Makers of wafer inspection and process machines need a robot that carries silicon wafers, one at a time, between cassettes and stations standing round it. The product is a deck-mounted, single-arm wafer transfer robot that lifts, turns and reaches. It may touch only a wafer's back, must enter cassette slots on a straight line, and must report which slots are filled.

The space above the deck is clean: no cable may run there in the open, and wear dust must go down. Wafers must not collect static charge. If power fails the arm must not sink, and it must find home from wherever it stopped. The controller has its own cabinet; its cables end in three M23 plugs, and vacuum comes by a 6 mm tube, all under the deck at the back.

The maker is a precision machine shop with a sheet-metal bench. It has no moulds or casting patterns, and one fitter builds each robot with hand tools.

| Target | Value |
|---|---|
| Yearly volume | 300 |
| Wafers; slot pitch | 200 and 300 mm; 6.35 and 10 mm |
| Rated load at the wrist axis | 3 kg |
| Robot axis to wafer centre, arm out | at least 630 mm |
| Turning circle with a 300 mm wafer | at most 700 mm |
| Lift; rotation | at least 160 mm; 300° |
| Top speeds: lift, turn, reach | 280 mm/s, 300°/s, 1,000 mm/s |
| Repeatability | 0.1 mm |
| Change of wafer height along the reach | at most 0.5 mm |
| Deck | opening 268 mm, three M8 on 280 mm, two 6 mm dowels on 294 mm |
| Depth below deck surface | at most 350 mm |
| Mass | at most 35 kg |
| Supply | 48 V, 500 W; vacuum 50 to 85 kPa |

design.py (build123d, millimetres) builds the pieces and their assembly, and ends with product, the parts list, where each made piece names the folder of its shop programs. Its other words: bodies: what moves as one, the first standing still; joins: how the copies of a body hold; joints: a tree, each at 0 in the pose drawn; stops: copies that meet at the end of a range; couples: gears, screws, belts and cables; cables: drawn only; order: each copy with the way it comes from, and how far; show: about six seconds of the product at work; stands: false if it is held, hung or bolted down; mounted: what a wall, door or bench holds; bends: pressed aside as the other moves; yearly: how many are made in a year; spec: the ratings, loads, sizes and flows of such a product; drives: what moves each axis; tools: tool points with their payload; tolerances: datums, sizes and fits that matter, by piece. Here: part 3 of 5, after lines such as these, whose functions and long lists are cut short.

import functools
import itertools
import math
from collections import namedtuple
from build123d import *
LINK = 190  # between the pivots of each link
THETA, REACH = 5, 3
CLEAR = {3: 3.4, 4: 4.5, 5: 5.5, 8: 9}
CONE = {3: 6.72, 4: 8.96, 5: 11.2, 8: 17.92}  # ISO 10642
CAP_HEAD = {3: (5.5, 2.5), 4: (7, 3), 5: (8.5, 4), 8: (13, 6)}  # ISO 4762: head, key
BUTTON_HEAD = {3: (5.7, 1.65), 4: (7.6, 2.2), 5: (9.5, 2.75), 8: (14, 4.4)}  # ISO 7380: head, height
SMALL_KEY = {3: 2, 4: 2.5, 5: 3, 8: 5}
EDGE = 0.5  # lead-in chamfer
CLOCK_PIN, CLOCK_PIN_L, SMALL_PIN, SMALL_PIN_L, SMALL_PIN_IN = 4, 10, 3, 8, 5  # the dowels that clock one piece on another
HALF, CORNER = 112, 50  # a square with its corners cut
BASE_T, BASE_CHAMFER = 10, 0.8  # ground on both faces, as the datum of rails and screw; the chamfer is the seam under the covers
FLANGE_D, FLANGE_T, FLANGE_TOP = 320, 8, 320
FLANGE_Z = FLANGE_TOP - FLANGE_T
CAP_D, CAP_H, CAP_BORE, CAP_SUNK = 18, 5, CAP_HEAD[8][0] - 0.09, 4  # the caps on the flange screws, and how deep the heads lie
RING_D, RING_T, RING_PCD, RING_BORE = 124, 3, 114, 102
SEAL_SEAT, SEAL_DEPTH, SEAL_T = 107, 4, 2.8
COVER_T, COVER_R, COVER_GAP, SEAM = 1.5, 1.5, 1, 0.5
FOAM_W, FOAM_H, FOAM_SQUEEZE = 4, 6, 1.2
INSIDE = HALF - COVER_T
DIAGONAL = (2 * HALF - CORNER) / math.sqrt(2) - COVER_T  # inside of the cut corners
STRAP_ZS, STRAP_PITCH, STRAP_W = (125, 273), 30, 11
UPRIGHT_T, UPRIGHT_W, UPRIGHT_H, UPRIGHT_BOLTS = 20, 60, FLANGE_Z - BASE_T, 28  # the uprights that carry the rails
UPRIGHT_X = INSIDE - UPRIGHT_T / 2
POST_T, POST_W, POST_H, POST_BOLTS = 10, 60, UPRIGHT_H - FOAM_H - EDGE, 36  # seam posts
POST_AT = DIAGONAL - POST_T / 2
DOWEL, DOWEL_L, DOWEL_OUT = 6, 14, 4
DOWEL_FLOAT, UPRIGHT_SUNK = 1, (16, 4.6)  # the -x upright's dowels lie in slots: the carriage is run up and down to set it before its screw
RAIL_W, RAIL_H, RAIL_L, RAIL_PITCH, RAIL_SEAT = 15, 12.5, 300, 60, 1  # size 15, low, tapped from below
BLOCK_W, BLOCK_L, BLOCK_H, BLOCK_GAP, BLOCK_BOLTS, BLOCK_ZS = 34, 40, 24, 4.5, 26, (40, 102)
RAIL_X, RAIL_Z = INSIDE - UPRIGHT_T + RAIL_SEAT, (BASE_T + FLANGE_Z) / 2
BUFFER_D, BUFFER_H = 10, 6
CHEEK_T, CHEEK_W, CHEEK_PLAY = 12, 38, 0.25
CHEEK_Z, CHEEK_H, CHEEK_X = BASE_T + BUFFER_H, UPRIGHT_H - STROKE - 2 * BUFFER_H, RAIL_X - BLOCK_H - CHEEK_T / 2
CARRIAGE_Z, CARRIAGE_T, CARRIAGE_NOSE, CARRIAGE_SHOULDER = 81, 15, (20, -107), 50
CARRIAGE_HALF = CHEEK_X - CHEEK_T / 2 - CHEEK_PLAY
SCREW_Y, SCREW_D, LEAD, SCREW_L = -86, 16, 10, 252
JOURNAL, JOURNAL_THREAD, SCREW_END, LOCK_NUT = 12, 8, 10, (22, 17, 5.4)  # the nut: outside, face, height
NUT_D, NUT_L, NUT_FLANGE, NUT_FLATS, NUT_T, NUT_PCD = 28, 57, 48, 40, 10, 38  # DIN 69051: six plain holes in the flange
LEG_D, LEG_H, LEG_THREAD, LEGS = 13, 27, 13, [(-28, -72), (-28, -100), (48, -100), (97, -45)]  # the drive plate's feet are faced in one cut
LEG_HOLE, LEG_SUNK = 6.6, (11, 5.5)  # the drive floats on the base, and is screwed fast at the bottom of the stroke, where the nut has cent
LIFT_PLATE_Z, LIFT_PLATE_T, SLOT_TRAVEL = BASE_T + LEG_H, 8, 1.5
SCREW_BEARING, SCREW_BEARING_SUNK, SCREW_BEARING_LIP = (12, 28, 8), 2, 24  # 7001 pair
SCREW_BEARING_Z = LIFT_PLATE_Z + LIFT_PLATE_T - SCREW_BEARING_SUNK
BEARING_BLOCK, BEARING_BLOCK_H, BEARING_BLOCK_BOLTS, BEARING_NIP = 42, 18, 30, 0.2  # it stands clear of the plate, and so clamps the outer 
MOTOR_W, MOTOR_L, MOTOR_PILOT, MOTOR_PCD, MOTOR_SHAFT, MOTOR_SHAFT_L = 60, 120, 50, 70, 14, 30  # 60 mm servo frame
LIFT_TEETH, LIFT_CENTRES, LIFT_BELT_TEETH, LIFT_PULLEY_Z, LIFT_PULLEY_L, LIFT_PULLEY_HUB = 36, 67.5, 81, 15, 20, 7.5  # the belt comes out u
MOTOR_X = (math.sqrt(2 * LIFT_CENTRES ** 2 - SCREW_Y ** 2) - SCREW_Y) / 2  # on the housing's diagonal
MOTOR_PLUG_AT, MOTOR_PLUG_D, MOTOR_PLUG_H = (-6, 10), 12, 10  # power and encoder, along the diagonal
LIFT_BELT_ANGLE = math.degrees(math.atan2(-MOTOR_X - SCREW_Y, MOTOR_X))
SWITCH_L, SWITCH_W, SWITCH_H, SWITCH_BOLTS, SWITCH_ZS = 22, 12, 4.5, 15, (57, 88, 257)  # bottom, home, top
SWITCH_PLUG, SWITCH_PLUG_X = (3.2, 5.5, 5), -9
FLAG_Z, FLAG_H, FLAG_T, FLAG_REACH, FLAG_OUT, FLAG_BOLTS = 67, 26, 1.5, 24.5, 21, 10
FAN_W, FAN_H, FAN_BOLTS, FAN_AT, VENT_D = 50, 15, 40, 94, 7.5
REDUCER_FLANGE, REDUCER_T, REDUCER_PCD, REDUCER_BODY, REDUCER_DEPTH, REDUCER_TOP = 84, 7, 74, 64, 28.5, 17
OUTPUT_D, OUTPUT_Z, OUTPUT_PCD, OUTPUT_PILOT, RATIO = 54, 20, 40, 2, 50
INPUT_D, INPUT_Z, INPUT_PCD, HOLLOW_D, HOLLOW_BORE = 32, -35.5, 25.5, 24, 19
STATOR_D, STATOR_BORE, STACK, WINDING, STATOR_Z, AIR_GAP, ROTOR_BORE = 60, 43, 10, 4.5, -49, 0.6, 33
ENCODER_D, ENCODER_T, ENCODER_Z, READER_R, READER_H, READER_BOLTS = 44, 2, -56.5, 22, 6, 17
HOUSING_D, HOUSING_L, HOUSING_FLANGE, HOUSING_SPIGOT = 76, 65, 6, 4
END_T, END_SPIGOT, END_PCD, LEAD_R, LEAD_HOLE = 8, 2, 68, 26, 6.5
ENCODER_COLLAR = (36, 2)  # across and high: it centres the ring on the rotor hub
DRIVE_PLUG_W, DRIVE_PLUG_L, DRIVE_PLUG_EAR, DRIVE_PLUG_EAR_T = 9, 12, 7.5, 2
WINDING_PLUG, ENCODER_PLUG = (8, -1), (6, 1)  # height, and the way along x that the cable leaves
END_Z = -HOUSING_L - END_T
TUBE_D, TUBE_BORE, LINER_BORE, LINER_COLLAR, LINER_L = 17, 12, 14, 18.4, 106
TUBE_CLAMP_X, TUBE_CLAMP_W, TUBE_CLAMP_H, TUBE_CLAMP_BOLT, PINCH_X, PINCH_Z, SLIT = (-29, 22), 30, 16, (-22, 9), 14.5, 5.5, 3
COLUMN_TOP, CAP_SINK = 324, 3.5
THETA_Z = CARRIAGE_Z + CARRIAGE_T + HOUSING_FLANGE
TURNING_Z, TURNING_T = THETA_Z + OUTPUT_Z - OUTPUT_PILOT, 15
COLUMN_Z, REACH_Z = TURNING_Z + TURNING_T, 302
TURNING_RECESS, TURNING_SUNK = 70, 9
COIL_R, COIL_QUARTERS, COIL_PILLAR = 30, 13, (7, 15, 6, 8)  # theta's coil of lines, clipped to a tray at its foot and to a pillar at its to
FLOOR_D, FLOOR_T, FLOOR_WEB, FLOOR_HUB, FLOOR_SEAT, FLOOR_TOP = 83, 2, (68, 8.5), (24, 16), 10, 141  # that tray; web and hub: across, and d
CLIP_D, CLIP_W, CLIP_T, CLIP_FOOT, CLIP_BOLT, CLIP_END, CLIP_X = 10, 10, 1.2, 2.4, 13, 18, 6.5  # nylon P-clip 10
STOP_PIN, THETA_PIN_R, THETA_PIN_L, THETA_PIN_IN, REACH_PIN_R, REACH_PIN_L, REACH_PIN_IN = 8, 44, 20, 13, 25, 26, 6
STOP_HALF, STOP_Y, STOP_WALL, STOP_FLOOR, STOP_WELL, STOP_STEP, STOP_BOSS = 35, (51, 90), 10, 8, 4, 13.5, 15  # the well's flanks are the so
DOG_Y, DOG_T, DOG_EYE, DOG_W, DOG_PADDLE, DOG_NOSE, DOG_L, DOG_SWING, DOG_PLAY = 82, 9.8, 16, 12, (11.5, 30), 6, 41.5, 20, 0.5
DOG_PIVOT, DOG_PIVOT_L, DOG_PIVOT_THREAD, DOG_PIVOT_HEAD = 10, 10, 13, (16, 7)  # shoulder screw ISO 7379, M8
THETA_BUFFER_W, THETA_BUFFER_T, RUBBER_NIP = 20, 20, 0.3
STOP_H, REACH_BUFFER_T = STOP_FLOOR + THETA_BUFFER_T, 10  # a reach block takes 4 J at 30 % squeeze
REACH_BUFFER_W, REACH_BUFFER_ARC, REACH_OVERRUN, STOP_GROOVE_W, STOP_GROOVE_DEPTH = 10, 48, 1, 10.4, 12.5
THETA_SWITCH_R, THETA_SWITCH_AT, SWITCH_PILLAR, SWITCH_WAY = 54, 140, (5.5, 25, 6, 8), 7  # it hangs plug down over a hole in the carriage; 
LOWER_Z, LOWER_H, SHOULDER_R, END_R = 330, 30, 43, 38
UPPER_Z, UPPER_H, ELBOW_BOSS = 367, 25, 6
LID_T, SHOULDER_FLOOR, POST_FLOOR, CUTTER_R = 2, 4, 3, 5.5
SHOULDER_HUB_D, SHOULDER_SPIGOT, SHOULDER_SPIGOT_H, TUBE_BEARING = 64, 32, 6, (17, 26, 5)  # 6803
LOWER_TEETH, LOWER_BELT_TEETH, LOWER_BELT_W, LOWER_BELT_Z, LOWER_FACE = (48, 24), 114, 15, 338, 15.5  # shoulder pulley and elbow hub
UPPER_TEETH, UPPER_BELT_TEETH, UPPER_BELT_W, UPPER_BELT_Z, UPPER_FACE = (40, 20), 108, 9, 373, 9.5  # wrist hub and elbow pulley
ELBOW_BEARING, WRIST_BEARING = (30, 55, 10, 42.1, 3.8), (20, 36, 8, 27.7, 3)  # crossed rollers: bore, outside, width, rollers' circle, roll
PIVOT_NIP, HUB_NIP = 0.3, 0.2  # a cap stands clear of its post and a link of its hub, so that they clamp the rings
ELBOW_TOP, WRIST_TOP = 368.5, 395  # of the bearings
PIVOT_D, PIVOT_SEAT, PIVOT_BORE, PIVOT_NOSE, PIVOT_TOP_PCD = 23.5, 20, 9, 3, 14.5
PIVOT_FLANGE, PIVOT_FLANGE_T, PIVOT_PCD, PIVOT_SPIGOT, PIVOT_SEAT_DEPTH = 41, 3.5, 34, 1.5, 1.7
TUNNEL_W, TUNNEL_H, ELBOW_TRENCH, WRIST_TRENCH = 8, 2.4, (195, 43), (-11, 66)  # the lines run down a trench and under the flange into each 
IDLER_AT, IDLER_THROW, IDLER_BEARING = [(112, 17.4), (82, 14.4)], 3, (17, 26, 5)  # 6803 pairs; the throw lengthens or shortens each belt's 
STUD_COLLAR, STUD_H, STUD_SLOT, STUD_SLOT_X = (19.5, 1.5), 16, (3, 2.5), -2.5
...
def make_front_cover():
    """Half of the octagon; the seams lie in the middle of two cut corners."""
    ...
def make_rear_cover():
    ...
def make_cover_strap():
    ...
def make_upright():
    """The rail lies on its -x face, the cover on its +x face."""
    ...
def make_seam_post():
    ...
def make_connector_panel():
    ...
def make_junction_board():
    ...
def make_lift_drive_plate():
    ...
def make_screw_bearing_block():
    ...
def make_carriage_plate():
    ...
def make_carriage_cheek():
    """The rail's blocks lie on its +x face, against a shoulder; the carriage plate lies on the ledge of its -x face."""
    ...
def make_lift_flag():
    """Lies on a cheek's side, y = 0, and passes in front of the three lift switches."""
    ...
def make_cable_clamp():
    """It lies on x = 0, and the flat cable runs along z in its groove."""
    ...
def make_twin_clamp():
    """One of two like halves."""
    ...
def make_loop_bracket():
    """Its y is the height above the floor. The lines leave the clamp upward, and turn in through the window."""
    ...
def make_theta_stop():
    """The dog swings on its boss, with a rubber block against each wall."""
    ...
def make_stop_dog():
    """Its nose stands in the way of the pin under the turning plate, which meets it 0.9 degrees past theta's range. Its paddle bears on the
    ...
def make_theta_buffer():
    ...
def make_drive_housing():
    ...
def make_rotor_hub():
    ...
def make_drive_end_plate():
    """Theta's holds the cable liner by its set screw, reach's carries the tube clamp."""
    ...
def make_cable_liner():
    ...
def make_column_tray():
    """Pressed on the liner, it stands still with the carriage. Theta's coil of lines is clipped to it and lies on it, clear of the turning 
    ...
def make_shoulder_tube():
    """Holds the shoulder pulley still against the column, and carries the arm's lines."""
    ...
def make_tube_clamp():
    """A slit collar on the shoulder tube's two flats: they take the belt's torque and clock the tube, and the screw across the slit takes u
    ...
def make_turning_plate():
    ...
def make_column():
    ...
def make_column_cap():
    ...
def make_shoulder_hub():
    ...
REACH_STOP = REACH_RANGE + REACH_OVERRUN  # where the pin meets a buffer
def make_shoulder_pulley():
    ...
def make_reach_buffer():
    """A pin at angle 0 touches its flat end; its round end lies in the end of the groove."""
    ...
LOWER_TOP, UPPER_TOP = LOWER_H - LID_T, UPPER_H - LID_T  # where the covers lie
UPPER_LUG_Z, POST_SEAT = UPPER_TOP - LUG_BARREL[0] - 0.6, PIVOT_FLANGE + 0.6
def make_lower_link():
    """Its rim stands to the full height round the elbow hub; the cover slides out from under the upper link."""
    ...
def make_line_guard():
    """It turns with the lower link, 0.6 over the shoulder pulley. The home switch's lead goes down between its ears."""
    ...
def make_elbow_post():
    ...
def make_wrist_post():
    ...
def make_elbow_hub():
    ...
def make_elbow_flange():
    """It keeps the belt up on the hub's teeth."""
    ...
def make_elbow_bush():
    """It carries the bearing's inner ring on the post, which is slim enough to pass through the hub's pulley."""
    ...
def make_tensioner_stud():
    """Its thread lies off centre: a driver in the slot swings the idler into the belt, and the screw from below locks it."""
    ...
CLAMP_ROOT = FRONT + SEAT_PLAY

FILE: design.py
def make_blade_clamp():
    """The blade is screwed up against it. Four screws pull it down on its four set screws."""
    outline = mirrored([(CLAMP_W / 2, CLAMP_ROOT), (CLAMP_W / 2, CLAMP_END), (BLADE_W / 2, CLAMP_END + 10), (BLADE_W / 2, CLAMP_NOSE)])
    with BuildPart() as clamp:
        extrude(rounded(outline, [3, 5.5, 8.5, 5.5, 5.5, 8.5, 5.5, 3]), CLAMP_T)
        extrude(rounded(mirrored([(CLAMP_BOSS[0] / 2, CLAMP_ROOT), (CLAMP_BOSS[0] / 2, CLAMP_ROOT + CLAMP_BOSS[1])]), [0, 4, 4, 0]), CLAMP_BOSS[2])
        drill(above(CLAMP_HOLES, CLAMP_T), CLEAR[3], CLAMP_T)
        drill(above(JACK_HOLES + BLADE_HOLES, CLAMP_T), 3, CLAMP_T)
        drill(below([(0, PORT_Y)], 0), PORT_D, PORT_Z, bore=O_RING_SEAT)
        drill([facing((0, CLAMP_ROOT, PORT_Z), 270)], 2.5, PORT_L, bore=(3, PORT_THREAD), tip=0.75)
    return clamp.part


# ---- Standard parts
def key_socket(z, key, depth):
    with Locations((0, 0, z)):
        add(Solid.extrude(Face(Wire.make_polygon(circle_of(key / math.cos(math.pi / 6), 6))), (0, 0, -depth)), mode=Mode.SUBTRACT)


@functools.cache
def cap_screw(d, length):
    head, key = CAP_HEAD[d]
    with BuildPart() as screw:
        revolve(half_section([(0, -length), (d, -length, 0.12 * d), (d, 0), (head, 0), (head, d, 0.1 * d), (0, d)]), Axis.Z)
        key_socket(d, key, 0.55 * d)
    return screw.part


@functools.cache
def sunk_screw(d, length):
    with BuildPart() as screw:
        revolve(half_section([(0, -length), (d, -length, 0.1 * d), (d, (d - CONE[d]) / 2), (CONE[d], 0), (0, 0)]), Axis.Z)
        key_socket(0, SMALL_KEY[d], 0.44 * d)
    return screw.part


@functools.cache
def button_screw(d, length):
    head, high = BUTTON_HEAD[d]
    with BuildPart() as screw:
        revolve(half_section([(0, -length), (d, -length, 0.12 * d), (d, 0), (head, 0), (head, 0.15 * high), (0.82 * head, 0.62 * high), (0.5 * head, high), (0, high)]), Axis.Z)
        key_socket(high, SMALL_KEY[d], 0.6 * high)
    return screw.part


@functools.cache
def set_screw(d, length):
    with BuildPart() as screw:
        revolve(half_section([(0, -length), (d, -length, 0.12 * d), (d, 0), (0, 0)]), Axis.Z)
        key_socket(0, d / 2, min(0.78 * d, length / 2))
    return screw.part


@functools.cache
def dowel(d, length):
    with BuildPart() as pin:
        revolve(half_section([(0, 0), (d, 0, 0.1 * d), (d, length, 0.1 * d), (0, length)]), Axis.Z)
    return pin.part


@functools.cache
def sleeve(bore, d, length):
    with BuildPart() as tube:
        Cylinder(d / 2, length, align=UP)
        Hole(bore / 2)
    return tube.part


@functools.cache
def hexagon_nut(d, flats, height):
    with BuildPart() as nut:
        with BuildSketch():
            RegularPolygon(flats / 2, 6, major_radius=False, rotation=30)
            Circle(d / 2, mode=Mode.SUBTRACT)
        extrude(amount=height)
    return nut.part


@functools.cache
def pillar(d, flats, height, stud, thread):
    """A hexagon standoff; its stud points down from z = 0."""
    with BuildPart() as post:
        with BuildSketch():
            RegularPolygon(flats / 2, 6, major_radius=False, rotation=30)
        extrude(amount=height)
        revolve(half_section([(0, -stud), (d, -stud, 0.1 * d), (d, 0), (0, 0)]), Axis.Z)
        drill([lift(height)], d, thread)
    return post.part


def make_dog_pivot():
    """A shoulder screw; its shoulder stands on z = 0."""
    head, high = DOG_PIVOT_HEAD
    with BuildPart() as screw:
        revolve(half_section([(0, -DOG_PIVOT_THREAD), (8, -DOG_PIVOT_THREAD, 0.75), (8, -2.8), (6.25, -2.8), (6.25, 0), (DOG_PIVOT - 0.02, 0), (DOG_PIVOT - 0.02, DOG_PIVOT_L),
                              (head, DOG_PIVOT_L), (head, DOG_PIVOT_L + high, 0.6), (0, DOG_PIVOT_L + high)]), Axis.Z)
        key_socket(DOG_PIVOT_L + high, 5, 4.2)
    return screw.part


def make_clinch_nut():
    with BuildPart() as nut:
        revolve(half_section([(4, -0.9), (CLINCH_HOLE, -0.9), (CLINCH_HOLE, 0), (7.9, 0), (7.9, 2), (4, 2)]), Axis.Z)
    return nut.part


def make_lock_nut():
    """Its narrow face bears on the inner ring, at z = 0."""
    d, face, height = LOCK_NUT
    with BuildPart() as nut:
        revolve(half_section([(JOURNAL, -height), (d, -height), (d, -1.5), (face, 0), (JOURNAL, 0)]), Axis.Z)
        with PolarLocations(d / 2, 4):
            Box(4, 3, height, align=DOWN, mode=Mode.SUBTRACT)
    return nut.part


def inner_ring(size):
    bore, d, width = size
    return sleeve(bore, bore + 0.32 * (d - bore), width)


@functools.cache
def outer_ring(size):
    """With the balls and seals."""
    bore, d, width = size
    gap, lip = bore + 0.32 * (d - bore) + 0.1, d - 0.32 * (d - bore)
    with BuildPart() as ring:
        revolve(half_section([(gap, 0.3), (lip, 0.3), (lip, 0), (d, 0), (d, width), (lip, width), (lip, width - 0.3), (gap, width - 0.3)]), Axis.Z)
    return ring.part


def crossed_inner_ring(size):
    """The row of rollers is drawn as one ridge."""
    bore, _, width, pitch, roller = size
    gap, half = pitch - 0.5, roller / math.sqrt(2)
    with BuildPart() as ring:
        revolve(half_section([(bore, 0, 0.3), (gap, 0), (gap, width / 2 - half), (pitch, width / 2 - half), (pitch + 2 * half + 0.4, width / 2), (pitch, width / 2 + half), (gap, width / 2 + half), (gap, width), (bore, width, 0.3)]), Axis.Z)
    return ring.part


def crossed_outer_ring(size):
    _, d, width, pitch, roller = size
    gap, half = pitch + 0.5, roller / math.sqrt(2)
    with BuildPart() as ring:
        revolve(half_section([(gap, 0), (d, 0, 0.3), (d, width, 0.3), (gap, width), (gap, width / 2 + half), (gap + 2 * half, width / 2), (gap, width / 2 - half)]), Axis.Z)
    return ring.part


def make_o_ring():
    with BuildPart() as ring:
        Torus((O_RING[0] + O_RING[1]) / 2, O_RING[1] / 2)
    return ring.part


# ---- Bought units
def rail_section(play):
    w, waist, h = RAIL_W / 2 + play, RAIL_W / 2 - 2 + play, RAIL_H
    half = [(w, -play), (w, 0.45 * h), (waist, 0.58 * h), (waist, 0.68 * h), (w, 0.8 * h), (w, h + play)]
    return Face(Wire.make_polygon([(-up, across, 0) for across, up in mirrored(half)]))


def make_rail():
    with BuildPart() as rail:
        extrude(rail_section(0), RAIL_L / 2, both=True)
        drill([facing((0, 0, z), 0) for z in RAIL_HOLES], 5, 7)
    return rail.part


def make_rail_block():
    with BuildPart() as block:
        with Locations((-BLOCK_GAP, 0, 0)):
            Box(BLOCK_H - BLOCK_GAP, BLOCK_W, BLOCK_L - 17, align=(Align.MAX, Align.CENTER, Align.CENTER))
            Box(BLOCK_H - BLOCK_GAP - 1, BLOCK_W - 1, BLOCK_L, align=(Align.MAX, Align.CENTER, Align.CENTER))  # end caps
        extrude(rail_section(0.04), BLOCK_L, both=True, mode=Mode.SUBTRACT)
        drill([facing((-BLOCK_H, y, 0), 180) for y in (-BLOCK_BOLTS / 2, BLOCK_BOLTS / 2)], 4, 6)
    return block.part


SCREW_Z = SCREW_BEARING_Z + 2 * SCREW_BEARING[2]  # the screw's shoulder
JOURNAL_L, SCREW_TAIL = 2 * SCREW_BEARING[2] + JOURNAL_THREAD, SCREW_Z - LIFT_PULLEY_Z
SHAFT_FLAT = 0.5


def make_ball_screw():
    with BuildPart() as screw:
        revolve(half_section([(0, -SCREW_TAIL), (SCREW_END, -SCREW_TAIL, EDGE), (SCREW_END, -JOURNAL_L), (JOURNAL, -JOURNAL_L), (JOURNAL, 0), (SCREW_D, 0), (SCREW_D, SCREW_L, 0.8), (0, SCREW_L)]), Axis.Z)
        with Locations((SCREW_END / 2 - SHAFT_FLAT, 0, -SCREW_TAIL)):
            Box(2, SCREW_END, LIFT_PULLEY_HUB, align=(Align.MIN, Align.CENTER, Align.MIN), mode=Mode.SUBTRACT)
    return screw.part


def make_ball_nut():
    with BuildPart() as nut:
        Cylinder(NUT_FLANGE / 2, NUT_T, align=DOWN)
        Box(NUT_FLANGE, NUT_FLATS, NUT_T, align=DOWN, mode=Mode.INTERSECT)
        Cylinder(NUT_D / 2 - 0.01, NUT_L - NUT_T, align=UP)
        chamfer(nut.edges().filter_by(GeomType.CIRCLE).sort_by(Axis.Z)[-1], 0.8)
        drill(above(circle_of(NUT_PCD, 4, 45) + circle_of(NUT_PCD, 2), 0), CLEAR[5], NUT_T)
        Hole(SCREW_D / 2 + 0.2)
    return nut.part


def make_lift_motor():
    """Shaft down; flange, stator, brake and encoder from below."""
    with BuildPart() as motor:
        for start, end, corner in ((0, 8, 5), (8, 62, 13), (62, 96, 11), (96, MOTOR_L, 16)):
            with BuildSketch(Plane.XY.offset(start)):
                RectangleRounded(MOTOR_W, MOTOR_W, corner, rotation=45)
            extrude(amount=end - start)
        Cylinder(MOTOR_PILOT / 2, 3, align=DOWN)
        drill(below([(0, 0)], -3), MOTOR_SHAFT + 0.08, 83)
        drill(below(circle_of(MOTOR_PCD, 4), 0), 5, 8)
    return motor.part


def make_lift_motor_plug():
    """The keyed socket on the motor's end, with its plug and locking ring."""
    d, h = MOTOR_PLUG_D, MOTOR_PLUG_H
    with BuildPart() as plug:
        revolve(half_section([(0, 0), (d - 2, 0), (d - 2, 2), (d, 2, EDGE), (d, h - 3, EDGE), (d - 4, h - 3), (d - 4, h, EDGE), (0, h)]), Axis.Z)
    return plug.part


def make_lift_motor_shaft():
    with BuildPart() as shaft:
        revolve(half_section([(0, -MOTOR_SHAFT_L), (MOTOR_SHAFT, -MOTOR_SHAFT_L, EDGE), (MOTOR_SHAFT, 79.9), (0, 79.9)]), Axis.Z)
        with Locations((MOTOR_SHAFT / 2 - SHAFT_FLAT, 0, -MOTOR_SHAFT_L)):
            Box(2, MOTOR_SHAFT, LIFT_PULLEY_HUB, align=(Align.MIN, Align.CENTER, Align.MIN), mode=Mode.SUBTRACT)
    return shaft.part


LIFT_HUB_D, LIFT_RIM, LIFT_FACE_Z = 26, 39, LIFT_PULLEY_L - LIFT_FACE - 1.2


def lift_pulley(bore, wheel):
    tip, face = tip_diameter(HTD_3M, LIFT_TEETH), LIFT_FACE_Z
    section = [(bore, 0), (LIFT_HUB_D, 0), (LIFT_HUB_D, LIFT_PULLEY_HUB), (LIFT_RIM, LIFT_PULLEY_HUB), (LIFT_RIM, face), (tip, face), (tip, face + LIFT_FACE), (LIFT_RIM, face + LIFT_FACE), (LIFT_RIM, LIFT_PULLEY_L), (bore, LIFT_PULLEY_L)]
    with BuildPart() as pulley:
        revolve(half_section(section), Axis.Z)
        start = groove_angle(LIFT_WHEELS, LIFT_BELT_TEETH, wheel) + LIFT_BELT_ANGLE - 180
        drill(below(circle_of(groove_circle(HTD_3M, LIFT_TEETH), LIFT_TEETH, start), face), HTD_3M.groove[0], LIFT_FACE)
        drill([turn(angle) * facing((LIFT_HUB_D / 2, 0, LIFT_PULLEY_HUB / 2), 0) for angle in (0, 90)], 4, LIFT_HUB_D / 2)
    return pulley.part


def htd_tooth():
    """A tooth stands on the belt's land, y = 0."""
    d, depth = HTD_3M.tooth
    with BuildSketch() as plan:
        with Locations((0, depth - d / 2)):
            Circle(d / 2)
    return plan.sketch


def gt_tooth():
    with BuildSketch() as plan:
        with Locations((0, -GT_5M.land)):
            Rectangle(GT_5M.pitch, GT_5M.pitch, align=(Align.CENTER, Align.MIN))
        for side in (-1, 1):
            with Locations((side * (GT_FLANK_R - GT_5M.tooth[0] / 2), 0)):
                Circle(GT_FLANK_R, mode=Mode.INTERSECT)
        fillet(plan.vertices().sort_by(Axis.Y)[-1], GT_CREST_R)
    return plan.sketch


def toothed_belt(profile, tooth, wheels, teeth, width):
    path = belt_path(wheels)
    roots = [[on_belt(path, k * belt_length(path) / teeth, out) for out in (-profile.land, 0)] for k in range(teeth)]
    with BuildPart() as belt:
        with BuildSketch():
            add(beside_belt(path, profile.back))
            add(beside_belt(path, -profile.land), mode=Mode.SUBTRACT)
            with Locations(*[Pos(x, y) * turn(math.degrees(math.atan2(v - y, u - x)) + 90) for (x, y), (u, v) in roots]):
                add(tooth)
        extrude(amount=width)
    return belt.part


def make_buffer():
    with BuildPart() as buffer:
        revolve(half_section([(0, -8), (4, -8, 0.4), (4, 0), (BUFFER_D, 0), (BUFFER_D, BUFFER_H, 0.8), (0, BUFFER_H)]), Axis.Z)
    return buffer.part


def make_foam_strip():
    """From one upright round to the other, hanging from z = 0; drawn at its free width, so that it stands into the covers."""
    with BuildPart() as strip:
        with BuildSketch():
            add(octagon(COVER_T - FOAM_SQUEEZE))
            add(octagon(COVER_T - FOAM_SQUEEZE + FOAM_W), mode=Mode.SUBTRACT)
            with Locations((0, UPRIGHT_W / 2)):
                Rectangle(3 * HALF, 2 * HALF, align=(Align.CENTER, Align.MAX), mode=Mode.SUBTRACT)
        extrude(amount=-FOAM_H)
    return strip.part


def drive_plug(h, way):
    """A socket under a drive's end plate, its neck in the plate's hole, with its keyed plug."""
    w = DRIVE_PLUG_W
    with BuildPart() as plug:
        Cylinder(LEAD_HOLE / 2 - 0.05, END_T, align=UP)
        Box(w, w, h, align=DOWN)
        with BuildSketch():
            with Locations((0, DRIVE_PLUG_EAR / 2)):
                SlotCenterToCenter(DRIVE_PLUG_EAR, 5.8, 90)
        extrude(amount=-DRIVE_PLUG_EAR_T)
        with Locations((way * DRIVE_PLUG_L / 2, 0, -h / 2)):
            Box(DRIVE_PLUG_L, w - 1, h - 1)
        with Locations((way * 0.75 * w, 0, -h)):
            Box(w / 2, 3, 1, align=UP)  # latch
        drill([Pos(0, DRIVE_PLUG_EAR)], CLEAR[3], DRIVE_PLUG_EAR_T)
    return plug.part


def make_earth_lug():
    """Its barrel points to +x. The teeth under its ring, which cut through the anodised skin, are left off"""
    d, length = LUG_BARREL
    with BuildPart() as lug:
        with BuildSketch():
            Circle(LUG_RING / 2)
            Rectangle(LUG_L - length + 1, d - 1, align=(Align.MIN, Align.CENTER))
            Circle(1.6, mode=Mode.SUBTRACT)
        extrude(amount=LUG_T)
        with Locations(facing((LUG_L - length, 0, d / 2 + 0.1), 0)):
            Cylinder(d / 2, length, align=UP)
    return lug.part


def make_p_clip():
    """Its bundle runs along y, over the origin."""
    with BuildPart() as clip:
        with BuildSketch(Plane.XZ):
            Rectangle(CLIP_END, CLIP_FOOT, align=(Align.MIN, Align.MIN))
            with Locations((0, CLIP_D / 2 + CLIP_T)):
                Circle(CLIP_D / 2 + CLIP_T)
                Circle(CLIP_D / 2, mode=Mode.SUBTRACT)
        extrude(amount=CLIP_W / 2, both=True)
        fillet(clip.edges().filter_by(Axis.Z).group_by(Axis.X)[-1], 0.4 * CLIP_W)
        drill([Pos(CLIP_BOLT, 0, CLIP_FOOT)], 4.4, CLIP_FOOT)
    return clip.part


def make_arm_plug():
    """A keyed plug in its socket, in line, along x."""
    length, w, h = ARM_PLUG
    with BuildPart() as plug:
        Box(length, SENSOR_PLUG[0], h - 0.4, align=UP)
        with Locations((-length / 2, 0)):
            Box(length - 3, w, h, align=(Align.MIN, Align.CENTER, Align.MIN))
    return plug.part


def make_tube_coupler():
    d, length = COUPLER
    with BuildPart() as coupler:
        Cylinder(d / 2, length)
        Cylinder(1.3, length + 2 * BARB_L)
        Hole(0.8)
    return coupler.part


def make_shoulder_sleeve():
    """Its belled end lies in the tube's upper mouth, and lines the pulley's web."""
    bore, d, flare, top = TUBE_BORE - 1, TUBE_BORE + 0.09, TUBE_BORE + 1.6, TUBE_L + SHOULDER_WEB - SHOULDER_SEAT + EDGE
    with BuildPart() as tube:
        revolve(half_section([(bore, -1), (d, -1), (d, TUBE_L - (flare - d) / 2), (flare, TUBE_L), (flare, top), (flare - 1, top), (flare - 1, TUBE_L + 1), (bore, TUBE_L)]), Axis.Z)
    return tube.part


def post_sleeve(height):
    """It stands in the post's seat, and is notched at the tunnel."""
    foot = PIVOT_SEAT_DEPTH
    with BuildPart() as tube:
        with Locations((0, 0, -foot)):
            add(sleeve(PIVOT_BORE - 0.6, PIVOT_BORE + 0.09, foot + height + ELBOW_WEB))
            Box(PIVOT_BORE, TUNNEL_W, foot + TUNNEL_H, align=(Align.MIN, Align.CENTER, Align.MIN), mode=Mode.SUBTRACT)
    return tube.part


def make_cable_saddle():
    wide, high = SADDLE_ARCH
    with BuildPart() as saddle:
        Box(SADDLE_L, SADDLE_W, SADDLE_T, align=UP)
        Box(SADDLE_L, wide + 2 * SADDLE_T, high + SADDLE_T, align=UP)
        Box(SADDLE_L, wide, high, align=UP, mode=Mode.SUBTRACT)
    return saddle.part


def make_reducer_housing():
    section = [(HOLLOW_D + 0.9, -REDUCER_DEPTH), (REDUCER_BODY - 0.02, -REDUCER_DEPTH, 0.8), (REDUCER_BODY - 0.02, 0), (REDUCER_FLANGE, 0), (REDUCER_FLANGE, REDUCER_T), (REDUCER_BODY, REDUCER_T),
               (REDUCER_BODY, REDUCER_TOP, 0.8), (OUTPUT_D + 0.06, REDUCER_TOP), (OUTPUT_D + 0.06, 2), (HOLLOW_D + 0.06, 2), (HOLLOW_D + 0.06, 5 - REDUCER_DEPTH)]
    with BuildPart() as housing:
        revolve(half_section(section), Axis.Z)
        drill(above(REDUCER_HOLES, REDUCER_T), 3.5, REDUCER_T)
    return housing.part


def make_reducer_output():
    with BuildPart() as output:
        revolve(half_section([(HOLLOW_D + 0.9, 2.1), (OUTPUT_D - 0.02, 2.1), (OUTPUT_D - 0.02, OUTPUT_Z, EDGE), (HOLLOW_D + 0.9, OUTPUT_Z)]), Axis.Z)
        drill(above(OUTPUT_HOLES, OUTPUT_Z), 3, 5)
    return output.part


def make_reducer_input():
    section = [(HOLLOW_BORE, INPUT_Z), (INPUT_D - 0.02, INPUT_Z), (INPUT_D - 0.02, -REDUCER_DEPTH - 0.1), (HOLLOW_D, -REDUCER_DEPTH - 0.1), (HOLLOW_D, OUTPUT_Z + 1, EDGE), (HOLLOW_BORE, OUTPUT_Z + 1)]
    with BuildPart() as shaft:
        revolve(half_section(section), Axis.Z)
        drill(below(INPUT_HOLES, INPUT_Z), 3, 5)
    return shaft.part


def make_motor_stator():
    """The lamination stack with its end windings."""
    inner, outer = STATOR_BORE + 2.6, STATOR_D - 3.6
    section = [(STATOR_BORE, 0), (inner, 0), (inner, -WINDING, 1), (outer, -WINDING, 1), (outer, 0), (STATOR_D, 0), (STATOR_D, STACK), (outer, STACK), (outer, STACK + WINDING, 1), (inner, STACK + WINDING, 1), (inner, STACK), (STATOR_BORE, STACK)]
    with BuildPart() as stator:
        revolve(half_section(section), Axis.Z)
        with Locations((0, 0, -WINDING), (0, 0, STACK + 1)):
            with PolarLocations((inner + outer) / 4, 18, 20):
                Box(8, 0.9, WINDING - 1, align=UP, mode=Mode.SUBTRACT)  # between the coils
    return stator.part


def make_motor_rotor():
    with BuildPart() as rotor:
        with Locations((0, 0, STACK / 2)):
            Cylinder(STATOR_BORE / 2 - AIR_GAP, STACK + 4)
            Hole(ROTOR_BORE / 2)
            with PolarLocations(STATOR_BORE / 2 - AIR_GAP, 20):
                Box(4.8, 0.5, STACK + 4, mode=Mode.SUBTRACT)  # between the magnets
    return rotor.part


def make_encoder_ring():
    with BuildPart() as ring:
        add(sleeve(HOLLOW_BORE, ENCODER_D, ENCODER_T))
        add(sleeve(ROTOR_BORE, *ENCODER_COLLAR).moved(lift(ENCODER_T)))
        drill(below(INPUT_HOLES, 0), CLEAR[3], ENCODER_T)
    return ring.part


def make_encoder_reader():
    with BuildPart() as reader:
        with BuildSketch():
            with Locations((0, READER_R)):
                RectangleRounded(READER_BOLTS + 7, 10, 3)
        extrude(amount=READER_H)
        drill(below(READER_HOLES, 0), 3, READER_H - 1)
    return reader.part


def make_photo_switch():
    with BuildPart() as switch:
        Box(SWITCH_W, SWITCH_L, SWITCH_H, align=(Align.MAX, Align.CENTER, Align.MIN))
        drill(above(SWITCH_HOLES, SWITCH_H), CLEAR[3], SWITCH_H)
        drill([facing((0, y, SWITCH_H / 2), 0) for y in (-2.5, 2.5)], 3, 0.4)  # lenses
        with Locations((SWITCH_PLUG_X, 0, SWITCH_H)):
            Box(*SWITCH_PLUG, align=UP)  # its socket and keyed plug
    return switch.part


def make_mapping_sensor():
    with BuildPart() as sensor:
        Box(SENSOR_W, SENSOR_L, SENSOR_H, align=(Align.CENTER, Align.MIN, Align.MIN))
        with Locations((0, SENSOR_STUD, 0)):
            Cylinder(SENSOR_STUD_D / 2 - 0.02, WRIST_FLOOR - 0.5, align=DOWN)
        drill(below([(0, SENSOR_BOLT)], 0), 3, 6)
        with Locations((0, 0, SENSOR_H / 2)):
            add(make_sensor_window(), mode=Mode.SUBTRACT)
    return sensor.part


def make_mapping_plug():
    """The socket on the sensor's back, with its keyed plug."""
    w, length, h = SENSOR_PLUG
    with BuildPart() as plug:
        Box(w + 1.4, length / 2, h + 1.2, align=(Align.CENTER, Align.MIN, Align.CENTER))
        Box(w, length, h, align=(Align.CENTER, Align.MIN, Align.CENTER))
    return plug.part


def make_sensor_window():
    """The receiving lens and the laser's slit."""
    with BuildPart() as window:
        with BuildSketch(Plane.XZ):
            Ellipse(5.5, 4.5)
            with Locations((-14, 0)):
                SlotOverall(10, 2.4, 90)
        extrude(amount=-1)
        with Locations((-5, 1, 0)):
            Box(26, 1, 12, align=(Align.CENTER, Align.MIN, Align.CENTER))
    return window.part


def make_fan_frame():
    with BuildPart() as frame:
        with BuildSketch():
            RectangleRounded(FAN_W, FAN_W, 4)
            Circle(FAN_W / 2 - 1, mode=Mode.SUBTRACT)
        extrude(amount=FAN_H)
        Cylinder(6, 3, align=UP)
        Cylinder(1.5, FAN_H - 3, align=UP)
        with PolarLocations(FAN_W / 4, 4, 45):
            Box(FAN_W / 2, 2, 2, align=UP)
        drill(above(square_of(FAN_BOLTS), FAN_H), CLEAR[4], FAN_H)
    return frame.part


def make_fan_rotor():
    with BuildPart() as rotor:
        with Locations((0, 0, 3.1)):
            Cylinder(11, FAN_H - 4, align=UP)
        with Locations(*[turn(k * 360 / 7) * Pos(16.5, 0, 8.6) * Rot(40, 0, 0) for k in range(7)]):
            Box(13, 12, 0.9)
        Cylinder(FAN_W / 2 - 1.7, FAN_H, align=UP, mode=Mode.INTERSECT)
        Cylinder(1.54, FAN_H - 2.9, align=UP, mode=Mode.SUBTRACT)
    return rotor.part


def make_socket():
    """Its flange lies on the outside of the panel, z = 0."""
    with BuildPart() as socket:
        revolve(half_section([(0, -SOCKET_IN), (SOCKET_THREAD, -SOCKET_IN, EDGE), (SOCKET_THREAD, 0), (26, 0), (26, 2.5), (23, 2.5), (23, 14, EDGE), (19, 14), (19, 3), (0, 3)]), Axis.Z)
        with Locations((0, SOCKET_FLAT, 0)):
            Box(SOCKET_THREAD, 2, SOCKET_IN, align=(Align.CENTER, Align.MIN, Align.MAX), mode=Mode.SUBTRACT)
        with Locations((0, 0, 3)):
            with Locations(*circle_of(13, 9), *circle_of(5.4, 3)):
                Cylinder(0.5, 7, align=UP)
            with Locations((0, 9.2)):
                Box(1.6, 1.6, 8, align=UP)  # key
    return socket.part


BARB_L = 5


def vacuum_block(length, bolts, barbs):
    with BuildPart() as block:
        Box(length, VALVE_W, VALVE_H, align=UP)
        chamfer(block.edges().filter_by(Axis.Y).group_by(Axis.Z)[-1], 1)
        with Locations(*[facing((0, 0, VALVE_H / 2), angle) for angle in barbs]):
            Cylinder(1.3, length / 2 + BARB_L, align=UP)
            Cylinder(0.8, length / 2 + BARB_L, align=UP, mode=Mode.SUBTRACT)
        drill(below(bolts, 0), 3, 7)
    return block.part


def make_vacuum_valve():
    with BuildPart() as valve:
        add(vacuum_block(VALVE_L, VALVE_BOLTS, [0]))
        drill(below([(0, 0)], 0), 2.5, VALVE_H / 2 + 1, bore=(5, 5))
    return valve.part


def make_vacuum_inlet():
    section = [(2.5, -4), (5, -4, 0.4), (5, 0), (11.8, 0), (11.8, 16.5, 0.6), (7.9, 16.5), (7.9, 17.6), (10, 17.6), (10, 19), (6.2, 19), (6.2, 2), (ORIFICE, 2), (ORIFICE, 1), (2.5, 1)]
    with BuildPart() as inlet:
        revolve(half_section(section), Axis.Z)
        add(hexagon_nut(8, 12, 4))
    return inlet.part


def make_barb_fitting():
    with BuildPart() as barb:
        revolve(half_section([(1.5, -3), (3, -3, 0.3), (3, 0), (4, 0), (4, 5), (2.6, 5), (2.6, 5 + BARB_L, 0.3), (1.5, 5 + BARB_L)]), Axis.Z)
        add(hexagon_nut(3.5, 4.5, 5))
    return barb.part


@functools.cache
def board_plug(ways):
    """A header with its keyed plug; the leads leave toward -y."""
    width = PLUG_PITCH * ways + 1.9
    with BuildPart() as plug:
        with Locations((0, 1.3, 0)):
            Box(width, PLUG_L - 0.7, PLUG_H, align=(Align.CENTER, Align.MAX, Align.MIN))
        with Locations((0, 0, 0.4)):
            Box(width - 1, PLUG_L, PLUG_H - 0.8, align=(Align.CENTER, Align.MAX, Align.MIN))
        with Locations((0, -3.5, PLUG_H)):
            Box(width - 4, 2.7, 0.8, align=(Align.CENTER, Align.MAX, Align.MAX), mode=Mode.SUBTRACT)
    return plug.part


# ---- Where the links and units stand
COLUMN = turn(THETA)
LOWER = turn(THETA + REACH) * lift(LOWER_Z)
UPPER = turn(THETA + REACH) * Pos(LINK, 0, UPPER_Z) * turn(-2 * REACH) * Pos(-LINK, 0)
WRIST = UPPER * turn(REACH) * lift(WRIST_Z - UPPER_Z)
ELBOW = UPPER * Pos(LINK, 0, -UPPER_Z)  # on the floor, turning with the upper link
DRIVES = [turn(45) * lift(THETA_Z), COLUMN * lift(REACH_Z)]
TUBE = DRIVES[1] * lift(TUBE_Z)
POSTS = [LOWER * ELBOW_POST, UPPER * WRIST_POST]
POST_TOPS = [POSTS[0] * lift(ELBOW_POST_H), POSTS[1] * lift(WRIST_POST_H)]
PIVOTS = [POST_TOPS[0] * lift(-ELBOW_BEARING[2]), POST_TOPS[1] * lift(-WRIST_BEARING[2])]
BELTS = [LOWER * lift(LOWER_BELT_Z - LOWER_Z), UPPER * lift(UPPER_BELT_Z - UPPER_Z)]
IDLERS = [belt * Pos(*idler) for belt, idler in zip(BELTS, IDLER_AT)]
SHOULDER_PULLEY, TRAY = COLUMN * lift(LOWER_BELT_Z), LOWER * Pos(LINK, 0, UPPER_BELT_Z + UPPER_FACE - LOWER_Z) * turn(ELBOW_TRENCH[0])
UPRIGHTS = [side * Pos(UPRIGHT_X, 0, BASE_T) for side in SIDES]
CHEEKS = [side * Pos(CHEEK_X, 0, CHEEK_Z) for side in SIDES]
CARRIAGE = lift(CARRIAGE_Z)
STOP = CARRIAGE * lift(CARRIAGE_T)
DOG = STOP * Pos(0, DOG_Y, STOP_STEP)

SWITCHES = [UPRIGHTS[1] * place for place in LIFT_SWITCHES] + [CARRIAGE * THETA_SWITCH * lift(SWITCH_PILLAR[1] + SWITCH_H) * Rot(180, 0, 0), LOWER * REACH_SWITCH]
FLAG = CHEEKS[1] * Pos(0, -CHEEK_W / 2, FLAG_Z - CHEEK_Z)
BRACKET = turn(45) * Location(Plane((CARRIAGE_HALF, 0, 0), (0, 1, 0), (1, 0, 0)))
GRIPS = [turn(45) * Pos(DIAGONAL - POST_T, 0, GRIP_ZS[0]) * turn(180), turn(45) * Pos(CARRIAGE_HALF + BRACKET_T, 0, GRIP_ZS[1])]
TWINS = [FLOOR_TWIN, SEAMS[1] * Pos(POST_AT, 0, BASE_T) * POST_TWIN, CHEEKS[1] * CHEEK_TWIN]
COIL_PILLAR_AT = TUBE * Pos(*TOP_CLIP_BOLT) * Rot(180, 0, 0)
CLIPS = [Pos(CLIP_X, COIL_R, FLOOR_TOP) * turn(-90), COIL_PILLAR_AT * Pos(-CLIP_BOLT, 0, COIL_PILLAR[1])]
MOTOR = Pos(MOTOR_X, -MOTOR_X, LIFT_PLATE_Z + LIFT_PLATE_T) * turn(180)
MOTOR_PLUGS = [MOTOR * Pos(-along, along, MOTOR_L) for along in MOTOR_PLUG_AT]
ENCODER_PLUGS, WINDING_PLUGS = ([drive * Pos(*hole, END_Z) for drive in DRIVES] for hole in LEAD_HOLES)
LINE_PLUG, LINE_COUPLER = LOWER * Pos(*ARM_PLUG_AT, LOWER_TOP - BAY[4]), LOWER * facing((ARM_PLUG_AT[0], COUPLER_Y, LOWER_TOP - BAY[4] + COUPLER[0] / 2), 0)
LUGS = [Pos(*BASE_LUG, BASE_T), *(drive * Pos(*END_LUG, END_Z) * turn(-90) * Rot(180, 0, 0) for drive in DRIVES), LOWER * GUARD * Pos(*GUARD_BOLT, GUARD_T) * turn(-90),
        UPPER * Pos(*UPPER_LUG, UPPER_LUG_Z), WRIST * Pos(*WRIST_LUG, WRIST_FLOOR) * turn(90)]
LIFT_PULLEYS = [Pos(0, SCREW_Y, LIFT_PULLEY_Z) * turn(180), Pos(MOTOR_X, -MOTOR_X, LIFT_PULLEY_Z) * turn(180)]
BOARD = PANEL * Pos(0, BOARD_Z, STANDOFF - PANEL_T)
PLUG_AT = {name: BOARD * Pos(*at, BOARD_T) * turn(angle) for name, (_, at, angle) in PLUGS.items()}
OUTSIDE = PANEL * Rot(0, 180, 0)
SOCKETS = [OUTSIDE * Pos(-x, SOCKET_Z, PANEL_T) for x in SOCKET_XS]
VALVE, VACUUM_SWITCH = PANEL * Pos(VALVE_X, VALVE_Z), PANEL * Pos(VACUUM_SWITCH_X, VALVE_Z)
SENSOR, CLAMP = WRIST * Pos(0, -TAIL_L, WRIST_FLOOR), WRIST * lift(WRIST_FLOOR + CLAMP_FLOAT)
BLADE, BARB, MAPPING_PLUG = CLAMP * lift(-BLADE_T), CLAMP * facing((0, CLAMP_ROOT, PORT_Z), 270), SENSOR * Pos(0, SENSOR_L, SENSOR_PLUG_Z)
CLOCKING_DOWELS = [  # each stands half in the piece that it is pressed into
    place * lift(-CLOCK_PIN_L / 2) for place in (
        CARRIAGE * Pos(*LEDGE_PIN), *(drive * Pos(*END_PIN, -HOUSING_L) for drive in DRIVES), TUBE * Pos(*TUBE_CLAMP_PIN, TUBE_CLAMP_H), TUBE * Pos(*TUBE_PINS[0], TUBE_L + EDGE))]
ARM_DOWELS = [place * lift(-SMALL_PIN_IN) for place in (
    ELBOW * Pos(*ELBOW_HUB_PIN, ELBOW_TOP - HUB_NIP), POST_TOPS[0] * Pos(*PIVOT_TOP_PIN, PIVOT_NOSE), WRIST * Pos(*WRIST_HUB_PIN, WRIST_TOP - HUB_NIP - WRIST_Z))]


def copies(part, places, *frames):
    """The part at each place, in each frame."""
    return [frame * place * part for frame in frames or [Location()] for place in places]


def at(part, *frames):
    return [frame * part for frame in frames]


if __name__ == "__main__":
    assembly = Compound(children=[
        Location() * make_base_plate(),  # Base plate-1
        *copies(set_screw(8, 8), below(MOTOR_HOLES, 1)),  # Base plug
        *at(make_upright(), *UPRIGHTS),  # Upright
        *copies(button_screw(8, 20), below(UPRIGHT_HOLES, UPRIGHT_SUNK[1])),  # Upright screw
        *copies(dowel(DOWEL, DOWEL_L), above(UPRIGHT_DOWELS, BASE_T - DOWEL_OUT) + above(UPRIGHT_DOWELS, FLANGE_Z + DOWEL_OUT - DOWEL_L)),  # Upright dowel
        *copies(make_seam_post(), [Pos(POST_AT, 0, BASE_T)], *SEAMS),  # Seam post
        *copies(sunk_screw(4, 20), POST_HOLES),  # Seam post screw
        lift(FLANGE_Z) * make_flange(),  # Flange-1
        *copies(make_foam_strip(), [lift(FLANGE_Z)], *SIDES),  # Foam strip
        *copies(cap_screw(8, 20), above(UPRIGHT_HOLES, FLANGE_TOP - CAP_SUNK)),  # Flange screw
        *copies(make_screw_cap(), above(UPRIGHT_HOLES, FLANGE_TOP)),  # Screw cap
        lift(FLANGE_TOP - SEAL_DEPTH) * make_column_seal(),  # Column seal-1
        lift(FLANGE_TOP) * make_column_ring(),  # Column ring-1
        *copies(sunk_screw(3, 10), above(circle_of(RING_PCD, 4, 45), FLANGE_TOP + RING_T)),  # Ring screw
        SIDES[0] * make_front_cover(),  # Front cover-1
        SIDES[1] * make_rear_cover(),  # Rear cover-1
        *copies(make_cover_strap(), [facing((HALF, 0, z), 0) * turn(90) for z in STRAP_ZS], *SIDES),  # Cover strap
        *copies(button_screw(5, 12), [place * lift(COVER_T) for place in STRAP_HOLES], *SIDES),  # Strap screw
        *copies(button_screw(4, 8), SEAM_HOLES, *SIDES),  # Cover screw
        *copies(button_screw(4, 8), PANEL_COVER_HOLES, SIDES[1]),  # Cover screw

        Location() * make_connector_panel(),  # Connector panel-1
        *copies(cap_screw(4, 10), above(PANEL_FOOT_HOLES, BASE_T + PANEL_T)),  # Panel screw
        SOCKETS[0] * make_socket(),  # Motor socket-1
        SOCKETS[1] * make_socket(),  # Encoder socket-1
        SOCKETS[2] * make_socket(),  # Signal socket-1
        *copies(hexagon_nut(SOCKET_THREAD, 24, 3), above([(x, SOCKET_Z) for x in SOCKET_XS], 0), PANEL),  # Socket nut
        *copies(make_clinch_nut(), above(CLINCH_NUTS, 0), PANEL),  # Clinch nut
        VALVE * make_vacuum_valve(),  # Vacuum valve-1
        VALVE * Rot(0, 180, 0) * make_vacuum_inlet(),  # Vacuum inlet-1
        VACUUM_SWITCH * vacuum_block(VACUUM_SWITCH_L, VACUUM_SWITCH_BOLTS, [0, 180]),  # Vacuum switch-1
        *copies(cap_screw(3, 8), below(VALVE_HOLES, -PANEL_T), PANEL),  # Valve screw
        *copies(sleeve(3, STANDOFF_HOLE, STANDOFF), above(STANDOFFS, -PANEL_T), PANEL),  # Board standoff
        BOARD * make_junction_board(),  # Junction board-1
        *copies(cap_screw(3, 8), above(BOARD_HOLES, BOARD_T), BOARD),  # Board screw
        PLUG_AT["io"] * board_plug(12),  # Signal plug-1
        PLUG_AT["mapping"] * board_plug(4),  # Sensor plug-1
        *at(board_plug(2), PLUG_AT["valve"], PLUG_AT["fan"]),  # Power plug
        *at(board_plug(3), *(PLUG_AT[name] for name in PLUGS if PLUGS[name][0] == 3)),  # Switch plug
        FAN * make_fan_frame(),  # Fan frame-1
        FAN * make_fan_rotor(),  # Fan rotor-1
        *copies(cap_screw(4, 20), above(square_of(FAN_BOLTS), FAN_H), FAN),  # Fan screw
        *at(make_photo_switch(), *SWITCHES),  # Photoelectric switch
        *copies(cap_screw(3, 10), above(SWITCH_HOLES, SWITCH_H), *SWITCHES[:3]),  # Switch screw
        *copies(cap_screw(3, 10), below(SWITCH_HOLES, 0), SWITCHES[3]),  # Switch screw
        *copies(pillar(3, *SWITCH_PILLAR), above(SWITCH_HOLES, 0), CARRIAGE * THETA_SWITCH),  # Switch pillar
        *copies(cap_screw(3, 8), above(SWITCH_HOLES, SWITCH_H), SWITCHES[4]),  # Reach switch screw
        *at(make_cable_clamp(), *GRIPS),  # Cable clamp
        *copies(cap_screw(3, 16), [facing((GRIP_T, t, 0), 0) for t in GRIP_HOLES], GRIPS[0]),  # Cable clamp screw
        *copies(cap_screw(3, 12), [facing((GRIP_T, t, 0), 0) for t in GRIP_HOLES], GRIPS[1]),  # Loop clamp screw
        BRACKET * make_loop_bracket(),  # Loop bracket-1
        *copies(cap_screw(3, 8), above([(t, CARRIAGE_Z + CARRIAGE_T / 2) for t in BRACKET_HOLES], BRACKET_T), BRACKET),  # Bracket screw
        *copies(make_twin_clamp(), [lift(0), lift(2 * TWIN_T) * Rot(180, 0, 0)], *TWINS),  # Twin clamp
        *copies(cap_screw(3, 16), above(TWIN_HOLES, 2 * TWIN_T), *TWINS),  # Twin clamp screw
        *at(make_earth_lug(), *LUGS),  # Earth lug
        *copies(button_screw(3, 6), [lift(LUG_T)], *LUGS),  # Earth screw

        *copies(make_rail(), [Pos(RAIL_X, 0, RAIL_Z)], *SIDES),  # Lift rail
        *copies(cap_screw(5, 16), [facing((INSIDE - 9, 0, RAIL_Z + z), 0) for z in RAIL_HOLES], *SIDES),  # Rail screw
        *copies(make_rail_block(), [Pos(RAIL_X, 0, z) for z in BLOCK_ZS], *SIDES),  # Rail block
        *at(make_carriage_cheek(), *CHEEKS),  # Carriage cheek
        *copies(cap_screw(4, 12), [facing((CHEEK_X - CHEEK_T / 2 + 4.5, y, z), 180) for y, z in BLOCK_HOLES], *SIDES),  # Block screw
        CARRIAGE * make_carriage_plate(),  # Carriage plate-1
        *copies(cap_screw(5, 20), above(LEDGE_HOLES, CARRIAGE_Z + CARRIAGE_T - 5.5), *SIDES),  # Cheek screw
        *at(dowel(CLOCK_PIN, CLOCK_PIN_L), *CLOCKING_DOWELS),  # Clocking dowel
        *copies(make_buffer(), below([(0, 0)], 0) + above([(0, 0)], CHEEK_H), *CHEEKS),  # Lift buffer
        FLAG * make_lift_flag(),  # Lift flag-1
        *copies(cap_screw(3, 8), [facing((0, -FLAG_T, z), 270) for z in (-FLAG_BOLTS / 2, FLAG_BOLTS / 2)], FLAG),  # Flag screw
        Pos(0, SCREW_Y, SCREW_Z) * turn(180) * make_ball_screw(),  # Ball screw-1
        Pos(0, SCREW_Y, CARRIAGE_Z) * make_ball_nut(),  # Ball nut-1
        *copies(button_screw(5, 20), below(NUT_HOLES, CARRIAGE_Z - NUT_T)),  # Ball nut screw
        *copies(inner_ring(SCREW_BEARING), [Pos(0, SCREW_Y, SCREW_BEARING_Z + k * SCREW_BEARING[2]) for k in (0, 1)]),  # Screw bearing inner ring
        *copies(outer_ring(SCREW_BEARING), [Pos(0, SCREW_Y, SCREW_BEARING_Z + k * SCREW_BEARING[2]) for k in (0, 1)]),  # Screw bearing outer ring
        Pos(0, SCREW_Y, SCREW_BEARING_Z) * make_lock_nut(),  # Lock nut-1
        Pos(0, SCREW_Y, LIFT_PLATE_Z + LIFT_PLATE_T + BEARING_NIP) * make_screw_bearing_block(),  # Screw bearing block-1
        *copies(cap_screw(4, 12), below(BEARING_BLOCK_HOLES, LIFT_PLATE_Z + 4)),  # Bearing block screw
        lift(LIFT_PLATE_Z) * make_lift_drive_plate(),  # Lift drive plate-1
        *copies(cap_screw(5, 16), below(LEGS, LEG_SUNK[1])),  # Drive plate screw
        MOTOR * make_lift_motor(),  # Lift motor-1
        MOTOR * make_lift_motor_shaft(),  # Lift motor shaft-1
        *at(make_lift_motor_plug(), *MOTOR_PLUGS),  # Lift motor plug
        *copies(button_screw(5, 14), below(MOTOR_HOLES, LIFT_PLATE_Z)),  # Lift motor screw
        LIFT_PULLEYS[0] * lift_pulley(SCREW_END, 0),  # Screw pulley-1
        LIFT_PULLEYS[1] * lift_pulley(MOTOR_SHAFT, 1),  # Motor pulley-1
        *[pulley * turn(angle) * facing((shaft / 2 - flat + 5, 0, LIFT_PULLEY_HUB / 2), 0) * set_screw(4, 5) for pulley, shaft in zip(LIFT_PULLEYS, (SCREW_END, MOTOR_SHAFT)) for angle, flat in ((0, SHAFT_FLAT), (90, 0))],  # Pulley set screw
        Pos(0, SCREW_Y, LIFT_PULLEY_Z + LIFT_FACE_Z + 0.5) * turn(LIFT_BELT_ANGLE) * toothed_belt(HTD_3M, htd_tooth(), LIFT_WHEELS, LIFT_BELT_TEETH, LIFT_BELT_W),  # Lift belt-1

        *at(make_drive_housing(), *DRIVES),  # Drive housing
        *at(make_reducer_housing(), *DRIVES),  # Reducer housing
        *at(make_reducer_output(), COLUMN * lift(THETA_Z), LOWER * lift(REACH_Z - LOWER_Z)),  # Reducer output
        *at(make_reducer_input(), *DRIVES),  # Reducer input shaft
        *copies(cap_screw(3, 12), above(REDUCER_HOLES, REDUCER_T), *DRIVES),  # Reducer screw
        *copies(make_motor_stator(), [lift(STATOR_Z)], *DRIVES),  # Motor stator
        *copies(make_motor_rotor(), [lift(STATOR_Z)], *DRIVES),  # Motor rotor
        *at(make_rotor_hub(), *DRIVES),  # Rotor hub
        *copies(make_encoder_ring(), [lift(ENCODER_Z)], *DRIVES),  # Encoder ring
        *copies(cap_screw(3, 25), below(INPUT_HOLES, ENCODER_Z), *DRIVES),  # Rotor screw
        *copies(make_drive_end_plate(), [lift(END_Z)], *DRIVES),  # Drive end plate
        *copies(cap_screw(3, 10), below(END_HOLES, END_Z + 3.5), *DRIVES),  # End plate screw
        *at(drive_plug(*WINDING_PLUG), *WINDING_PLUGS),  # Motor plug
        *at(drive_plug(*ENCODER_PLUG), *ENCODER_PLUGS),  # Encoder plug
        *copies(cap_screw(3, 6), below(DRIVE_PLUG_HOLES, END_Z - DRIVE_PLUG_EAR_T), *DRIVES),  # Drive plug screw
        *copies(make_encoder_reader(), [lift(END_Z + END_T + END_SPIGOT)], *DRIVES),  # Encoder reader
        *copies(cap_screw(3, 10), below(READER_HOLES, END_Z + 3.5), *DRIVES),  # Reader screw
        DRIVES[0] * lift(END_Z) * make_cable_liner(),  # Cable liner-1
        DRIVES[0] * facing((LINER_D / 2 + 10, 0, END_Z + END_T / 2), 0) * set_screw(4, 10),  # Liner set screw-1
        TUBE * make_shoulder_tube(),  # Shoulder tube-1
        TUBE * make_shoulder_sleeve(),  # Shoulder sleeve-1
        TUBE * make_tube_clamp(),  # Tube clamp-1
        *copies(cap_screw(5, 25), below(TUBE_CLAMP_HOLES, 0), TUBE),  # Tube clamp screw
        TUBE * PINCH * cap_screw(5, 30),  # Pinch screw-1
        lift(FLOOR_TOP) * make_column_tray(),  # Column tray-1
        COIL_PILLAR_AT * pillar(4, *COIL_PILLAR),  # Coil pillar-1
        *at(make_p_clip(), *CLIPS),  # Coil clip
        CLIPS[0] * Pos(CLIP_BOLT, 0, CLIP_FOOT) * cap_screw(4, 10),  # Foot clip screw-1
        CLIPS[1] * Pos(CLIP_BOLT, 0, CLIP_FOOT) * cap_screw(4, 8),  # Top clip screw-1
        *copies(cap_screw(3, 12), above(COLUMN_HOLES, THETA_Z)),  # Theta drive screw
        STOP * make_theta_stop(),  # Theta stop-1
        *copies(cap_screw(5, 25), below(STOP_HOLES, 0), CARRIAGE),  # Theta stop screw
        *copies(dowel(DOWEL, DOWEL_L), above(STOP_PINS, -DOWEL_L / 2), STOP),  # Theta stop dowel
        DOG * make_stop_dog(),  # Stop dog-1
        DOG * make_dog_pivot(),  # Dog pivot-1
        *copies(make_theta_buffer(), [side * Pos(STOP_HALF - STOP_WALL, -THETA_BUFFER_W / 2) for side in SIDES], STOP * Pos(0, STOP_Y[0] + THETA_BUFFER_W / 2, STOP_FLOOR)),  # Theta buffer
        COLUMN * lift(TURNING_Z) * make_turning_plate(),  # Turning plate-1
        *copies(cap_screw(3, 10), above(OUTPUT_HOLES, TURNING_Z + TURNING_WEB), COLUMN),  # Turning plate screw
        COLUMN * Pos(*THETA_PIN, TURNING_Z + THETA_PIN_IN - THETA_PIN_L) * dowel(STOP_PIN, THETA_PIN_L),  # Theta stop pin-1
        LOWER * Pos(*REACH_PIN, -REACH_PIN_IN) * dowel(STOP_PIN, REACH_PIN_L),  # Reach stop pin-1
        COLUMN * lift(COLUMN_Z) * make_column(),  # Column-1
        *copies(cap_screw(3, 12), below(COLUMN_HOLES, TURNING_Z + TURNING_SUNK), COLUMN),  # Column screw
        DRIVES[1] * make_column_cap(),  # Column cap-1
        *copies(cap_screw(3, 30), above(COLUMN_HOLES, COLUMN_TOP - CAP_SINK), COLUMN),  # Column cap screw

        LOWER * lift(-SHOULDER_HUB_H) * make_shoulder_hub(),  # Shoulder hub-1
        LOWER * lift(SHOULDER_SPIGOT_H - TUBE_BEARING[2]) * inner_ring(TUBE_BEARING),  # Tube bearing inner ring-1
        LOWER * lift(SHOULDER_SPIGOT_H - TUBE_BEARING[2]) * outer_ring(TUBE_BEARING),  # Tube bearing outer ring-1
        LOWER * make_lower_link(),  # Lower link-1
        *copies(cap_screw(3, 16), above(OUTPUT_HOLES, SHOULDER_FLOOR), LOWER),  # Shoulder screw
        SHOULDER_PULLEY * make_shoulder_pulley(),  # Shoulder pulley-1
        *copies(make_reach_buffer(), [turn(180 + REACH_STOP), turn(180 - REACH_STOP) * Rot(180, 0, 0)], SHOULDER_PULLEY * lift(STOP_GROOVE_DEPTH - REACH_BUFFER_T / 2)),  # Reach buffer
        *copies(cap_screw(3, 8), above(TUBE_HOLES, SHOULDER_WEB), SHOULDER_PULLEY),  # Shoulder pulley screw
        LOWER * GUARD * make_line_guard(),  # Line guard-1
        LOWER * GUARD * Pos(*GUARD_HOLES[0], GUARD_T) * button_screw(3, 6),  # Guard screw-1
        POSTS[0] * make_elbow_post(),  # Elbow post-1
        *copies(sunk_screw(3, 6), below(PIVOT_HOLES, -POST_FLOOR), POSTS[0]),  # Elbow post screw
        POSTS[1] * make_wrist_post(),  # Wrist post-1
        *copies(sunk_screw(3, 6), below(PIVOT_HOLES, -POST_FLOOR), POSTS[1]),  # Wrist post screw
        POSTS[0] * post_sleeve(ELBOW_POST_H),  # Elbow sleeve-1

        POSTS[1] * post_sleeve(WRIST_POST_H),  # Wrist sleeve-1
        POSTS[1] * Pos(SADDLE_AT, 0) * make_cable_saddle(),  # Cable saddle-1
        LINE_PLUG * make_arm_plug(),  # Arm plug-1
        LINE_COUPLER * make_tube_coupler(),  # Tube coupler-1
        PIVOTS[0] * make_elbow_bush(),  # Elbow bush-1
        PIVOTS[0] * crossed_inner_ring(ELBOW_BEARING),  # Elbow bearing inner ring-1
        PIVOTS[0] * crossed_outer_ring(ELBOW_BEARING),  # Elbow bearing outer ring-1
        PIVOTS[1] * crossed_inner_ring(WRIST_BEARING),  # Wrist bearing inner ring-1
        PIVOTS[1] * crossed_outer_ring(WRIST_BEARING),  # Wrist bearing outer ring-1
        ELBOW * lift(LOWER_BELT_Z) * make_elbow_hub(),  # Elbow hub-1
        ELBOW * lift(LOWER_BELT_Z) * make_elbow_flange(),  # Elbow flange-1
        *at(dowel(SMALL_PIN, SMALL_PIN_L), *ARM_DOWELS),  # Arm dowel
        BELTS[0] * lift((LOWER_FACE - LOWER_BELT_W) / 2) * toothed_belt(GT_5M, gt_tooth(), LOWER_WHEELS, LOWER_BELT_TEETH, LOWER_BELT_W),  # Lower arm belt-1
        BELTS[1] * lift((UPPER_FACE - UPPER_BELT_W) / 2) * toothed_belt(GT_5M, gt_tooth(), UPPER_WHEELS, UPPER_BELT_TEETH, UPPER_BELT_W),  # Upper arm belt-1
        *copies(make_tensioner_stud(), [lift(-STUD_COLLAR[1])], *IDLERS),  # Tensioner stud
        *[link * place * sunk_screw(5, 16) for link, place in zip((LOWER, UPPER), below(IDLER_BOLTS, 0))],  # Tensioner screw
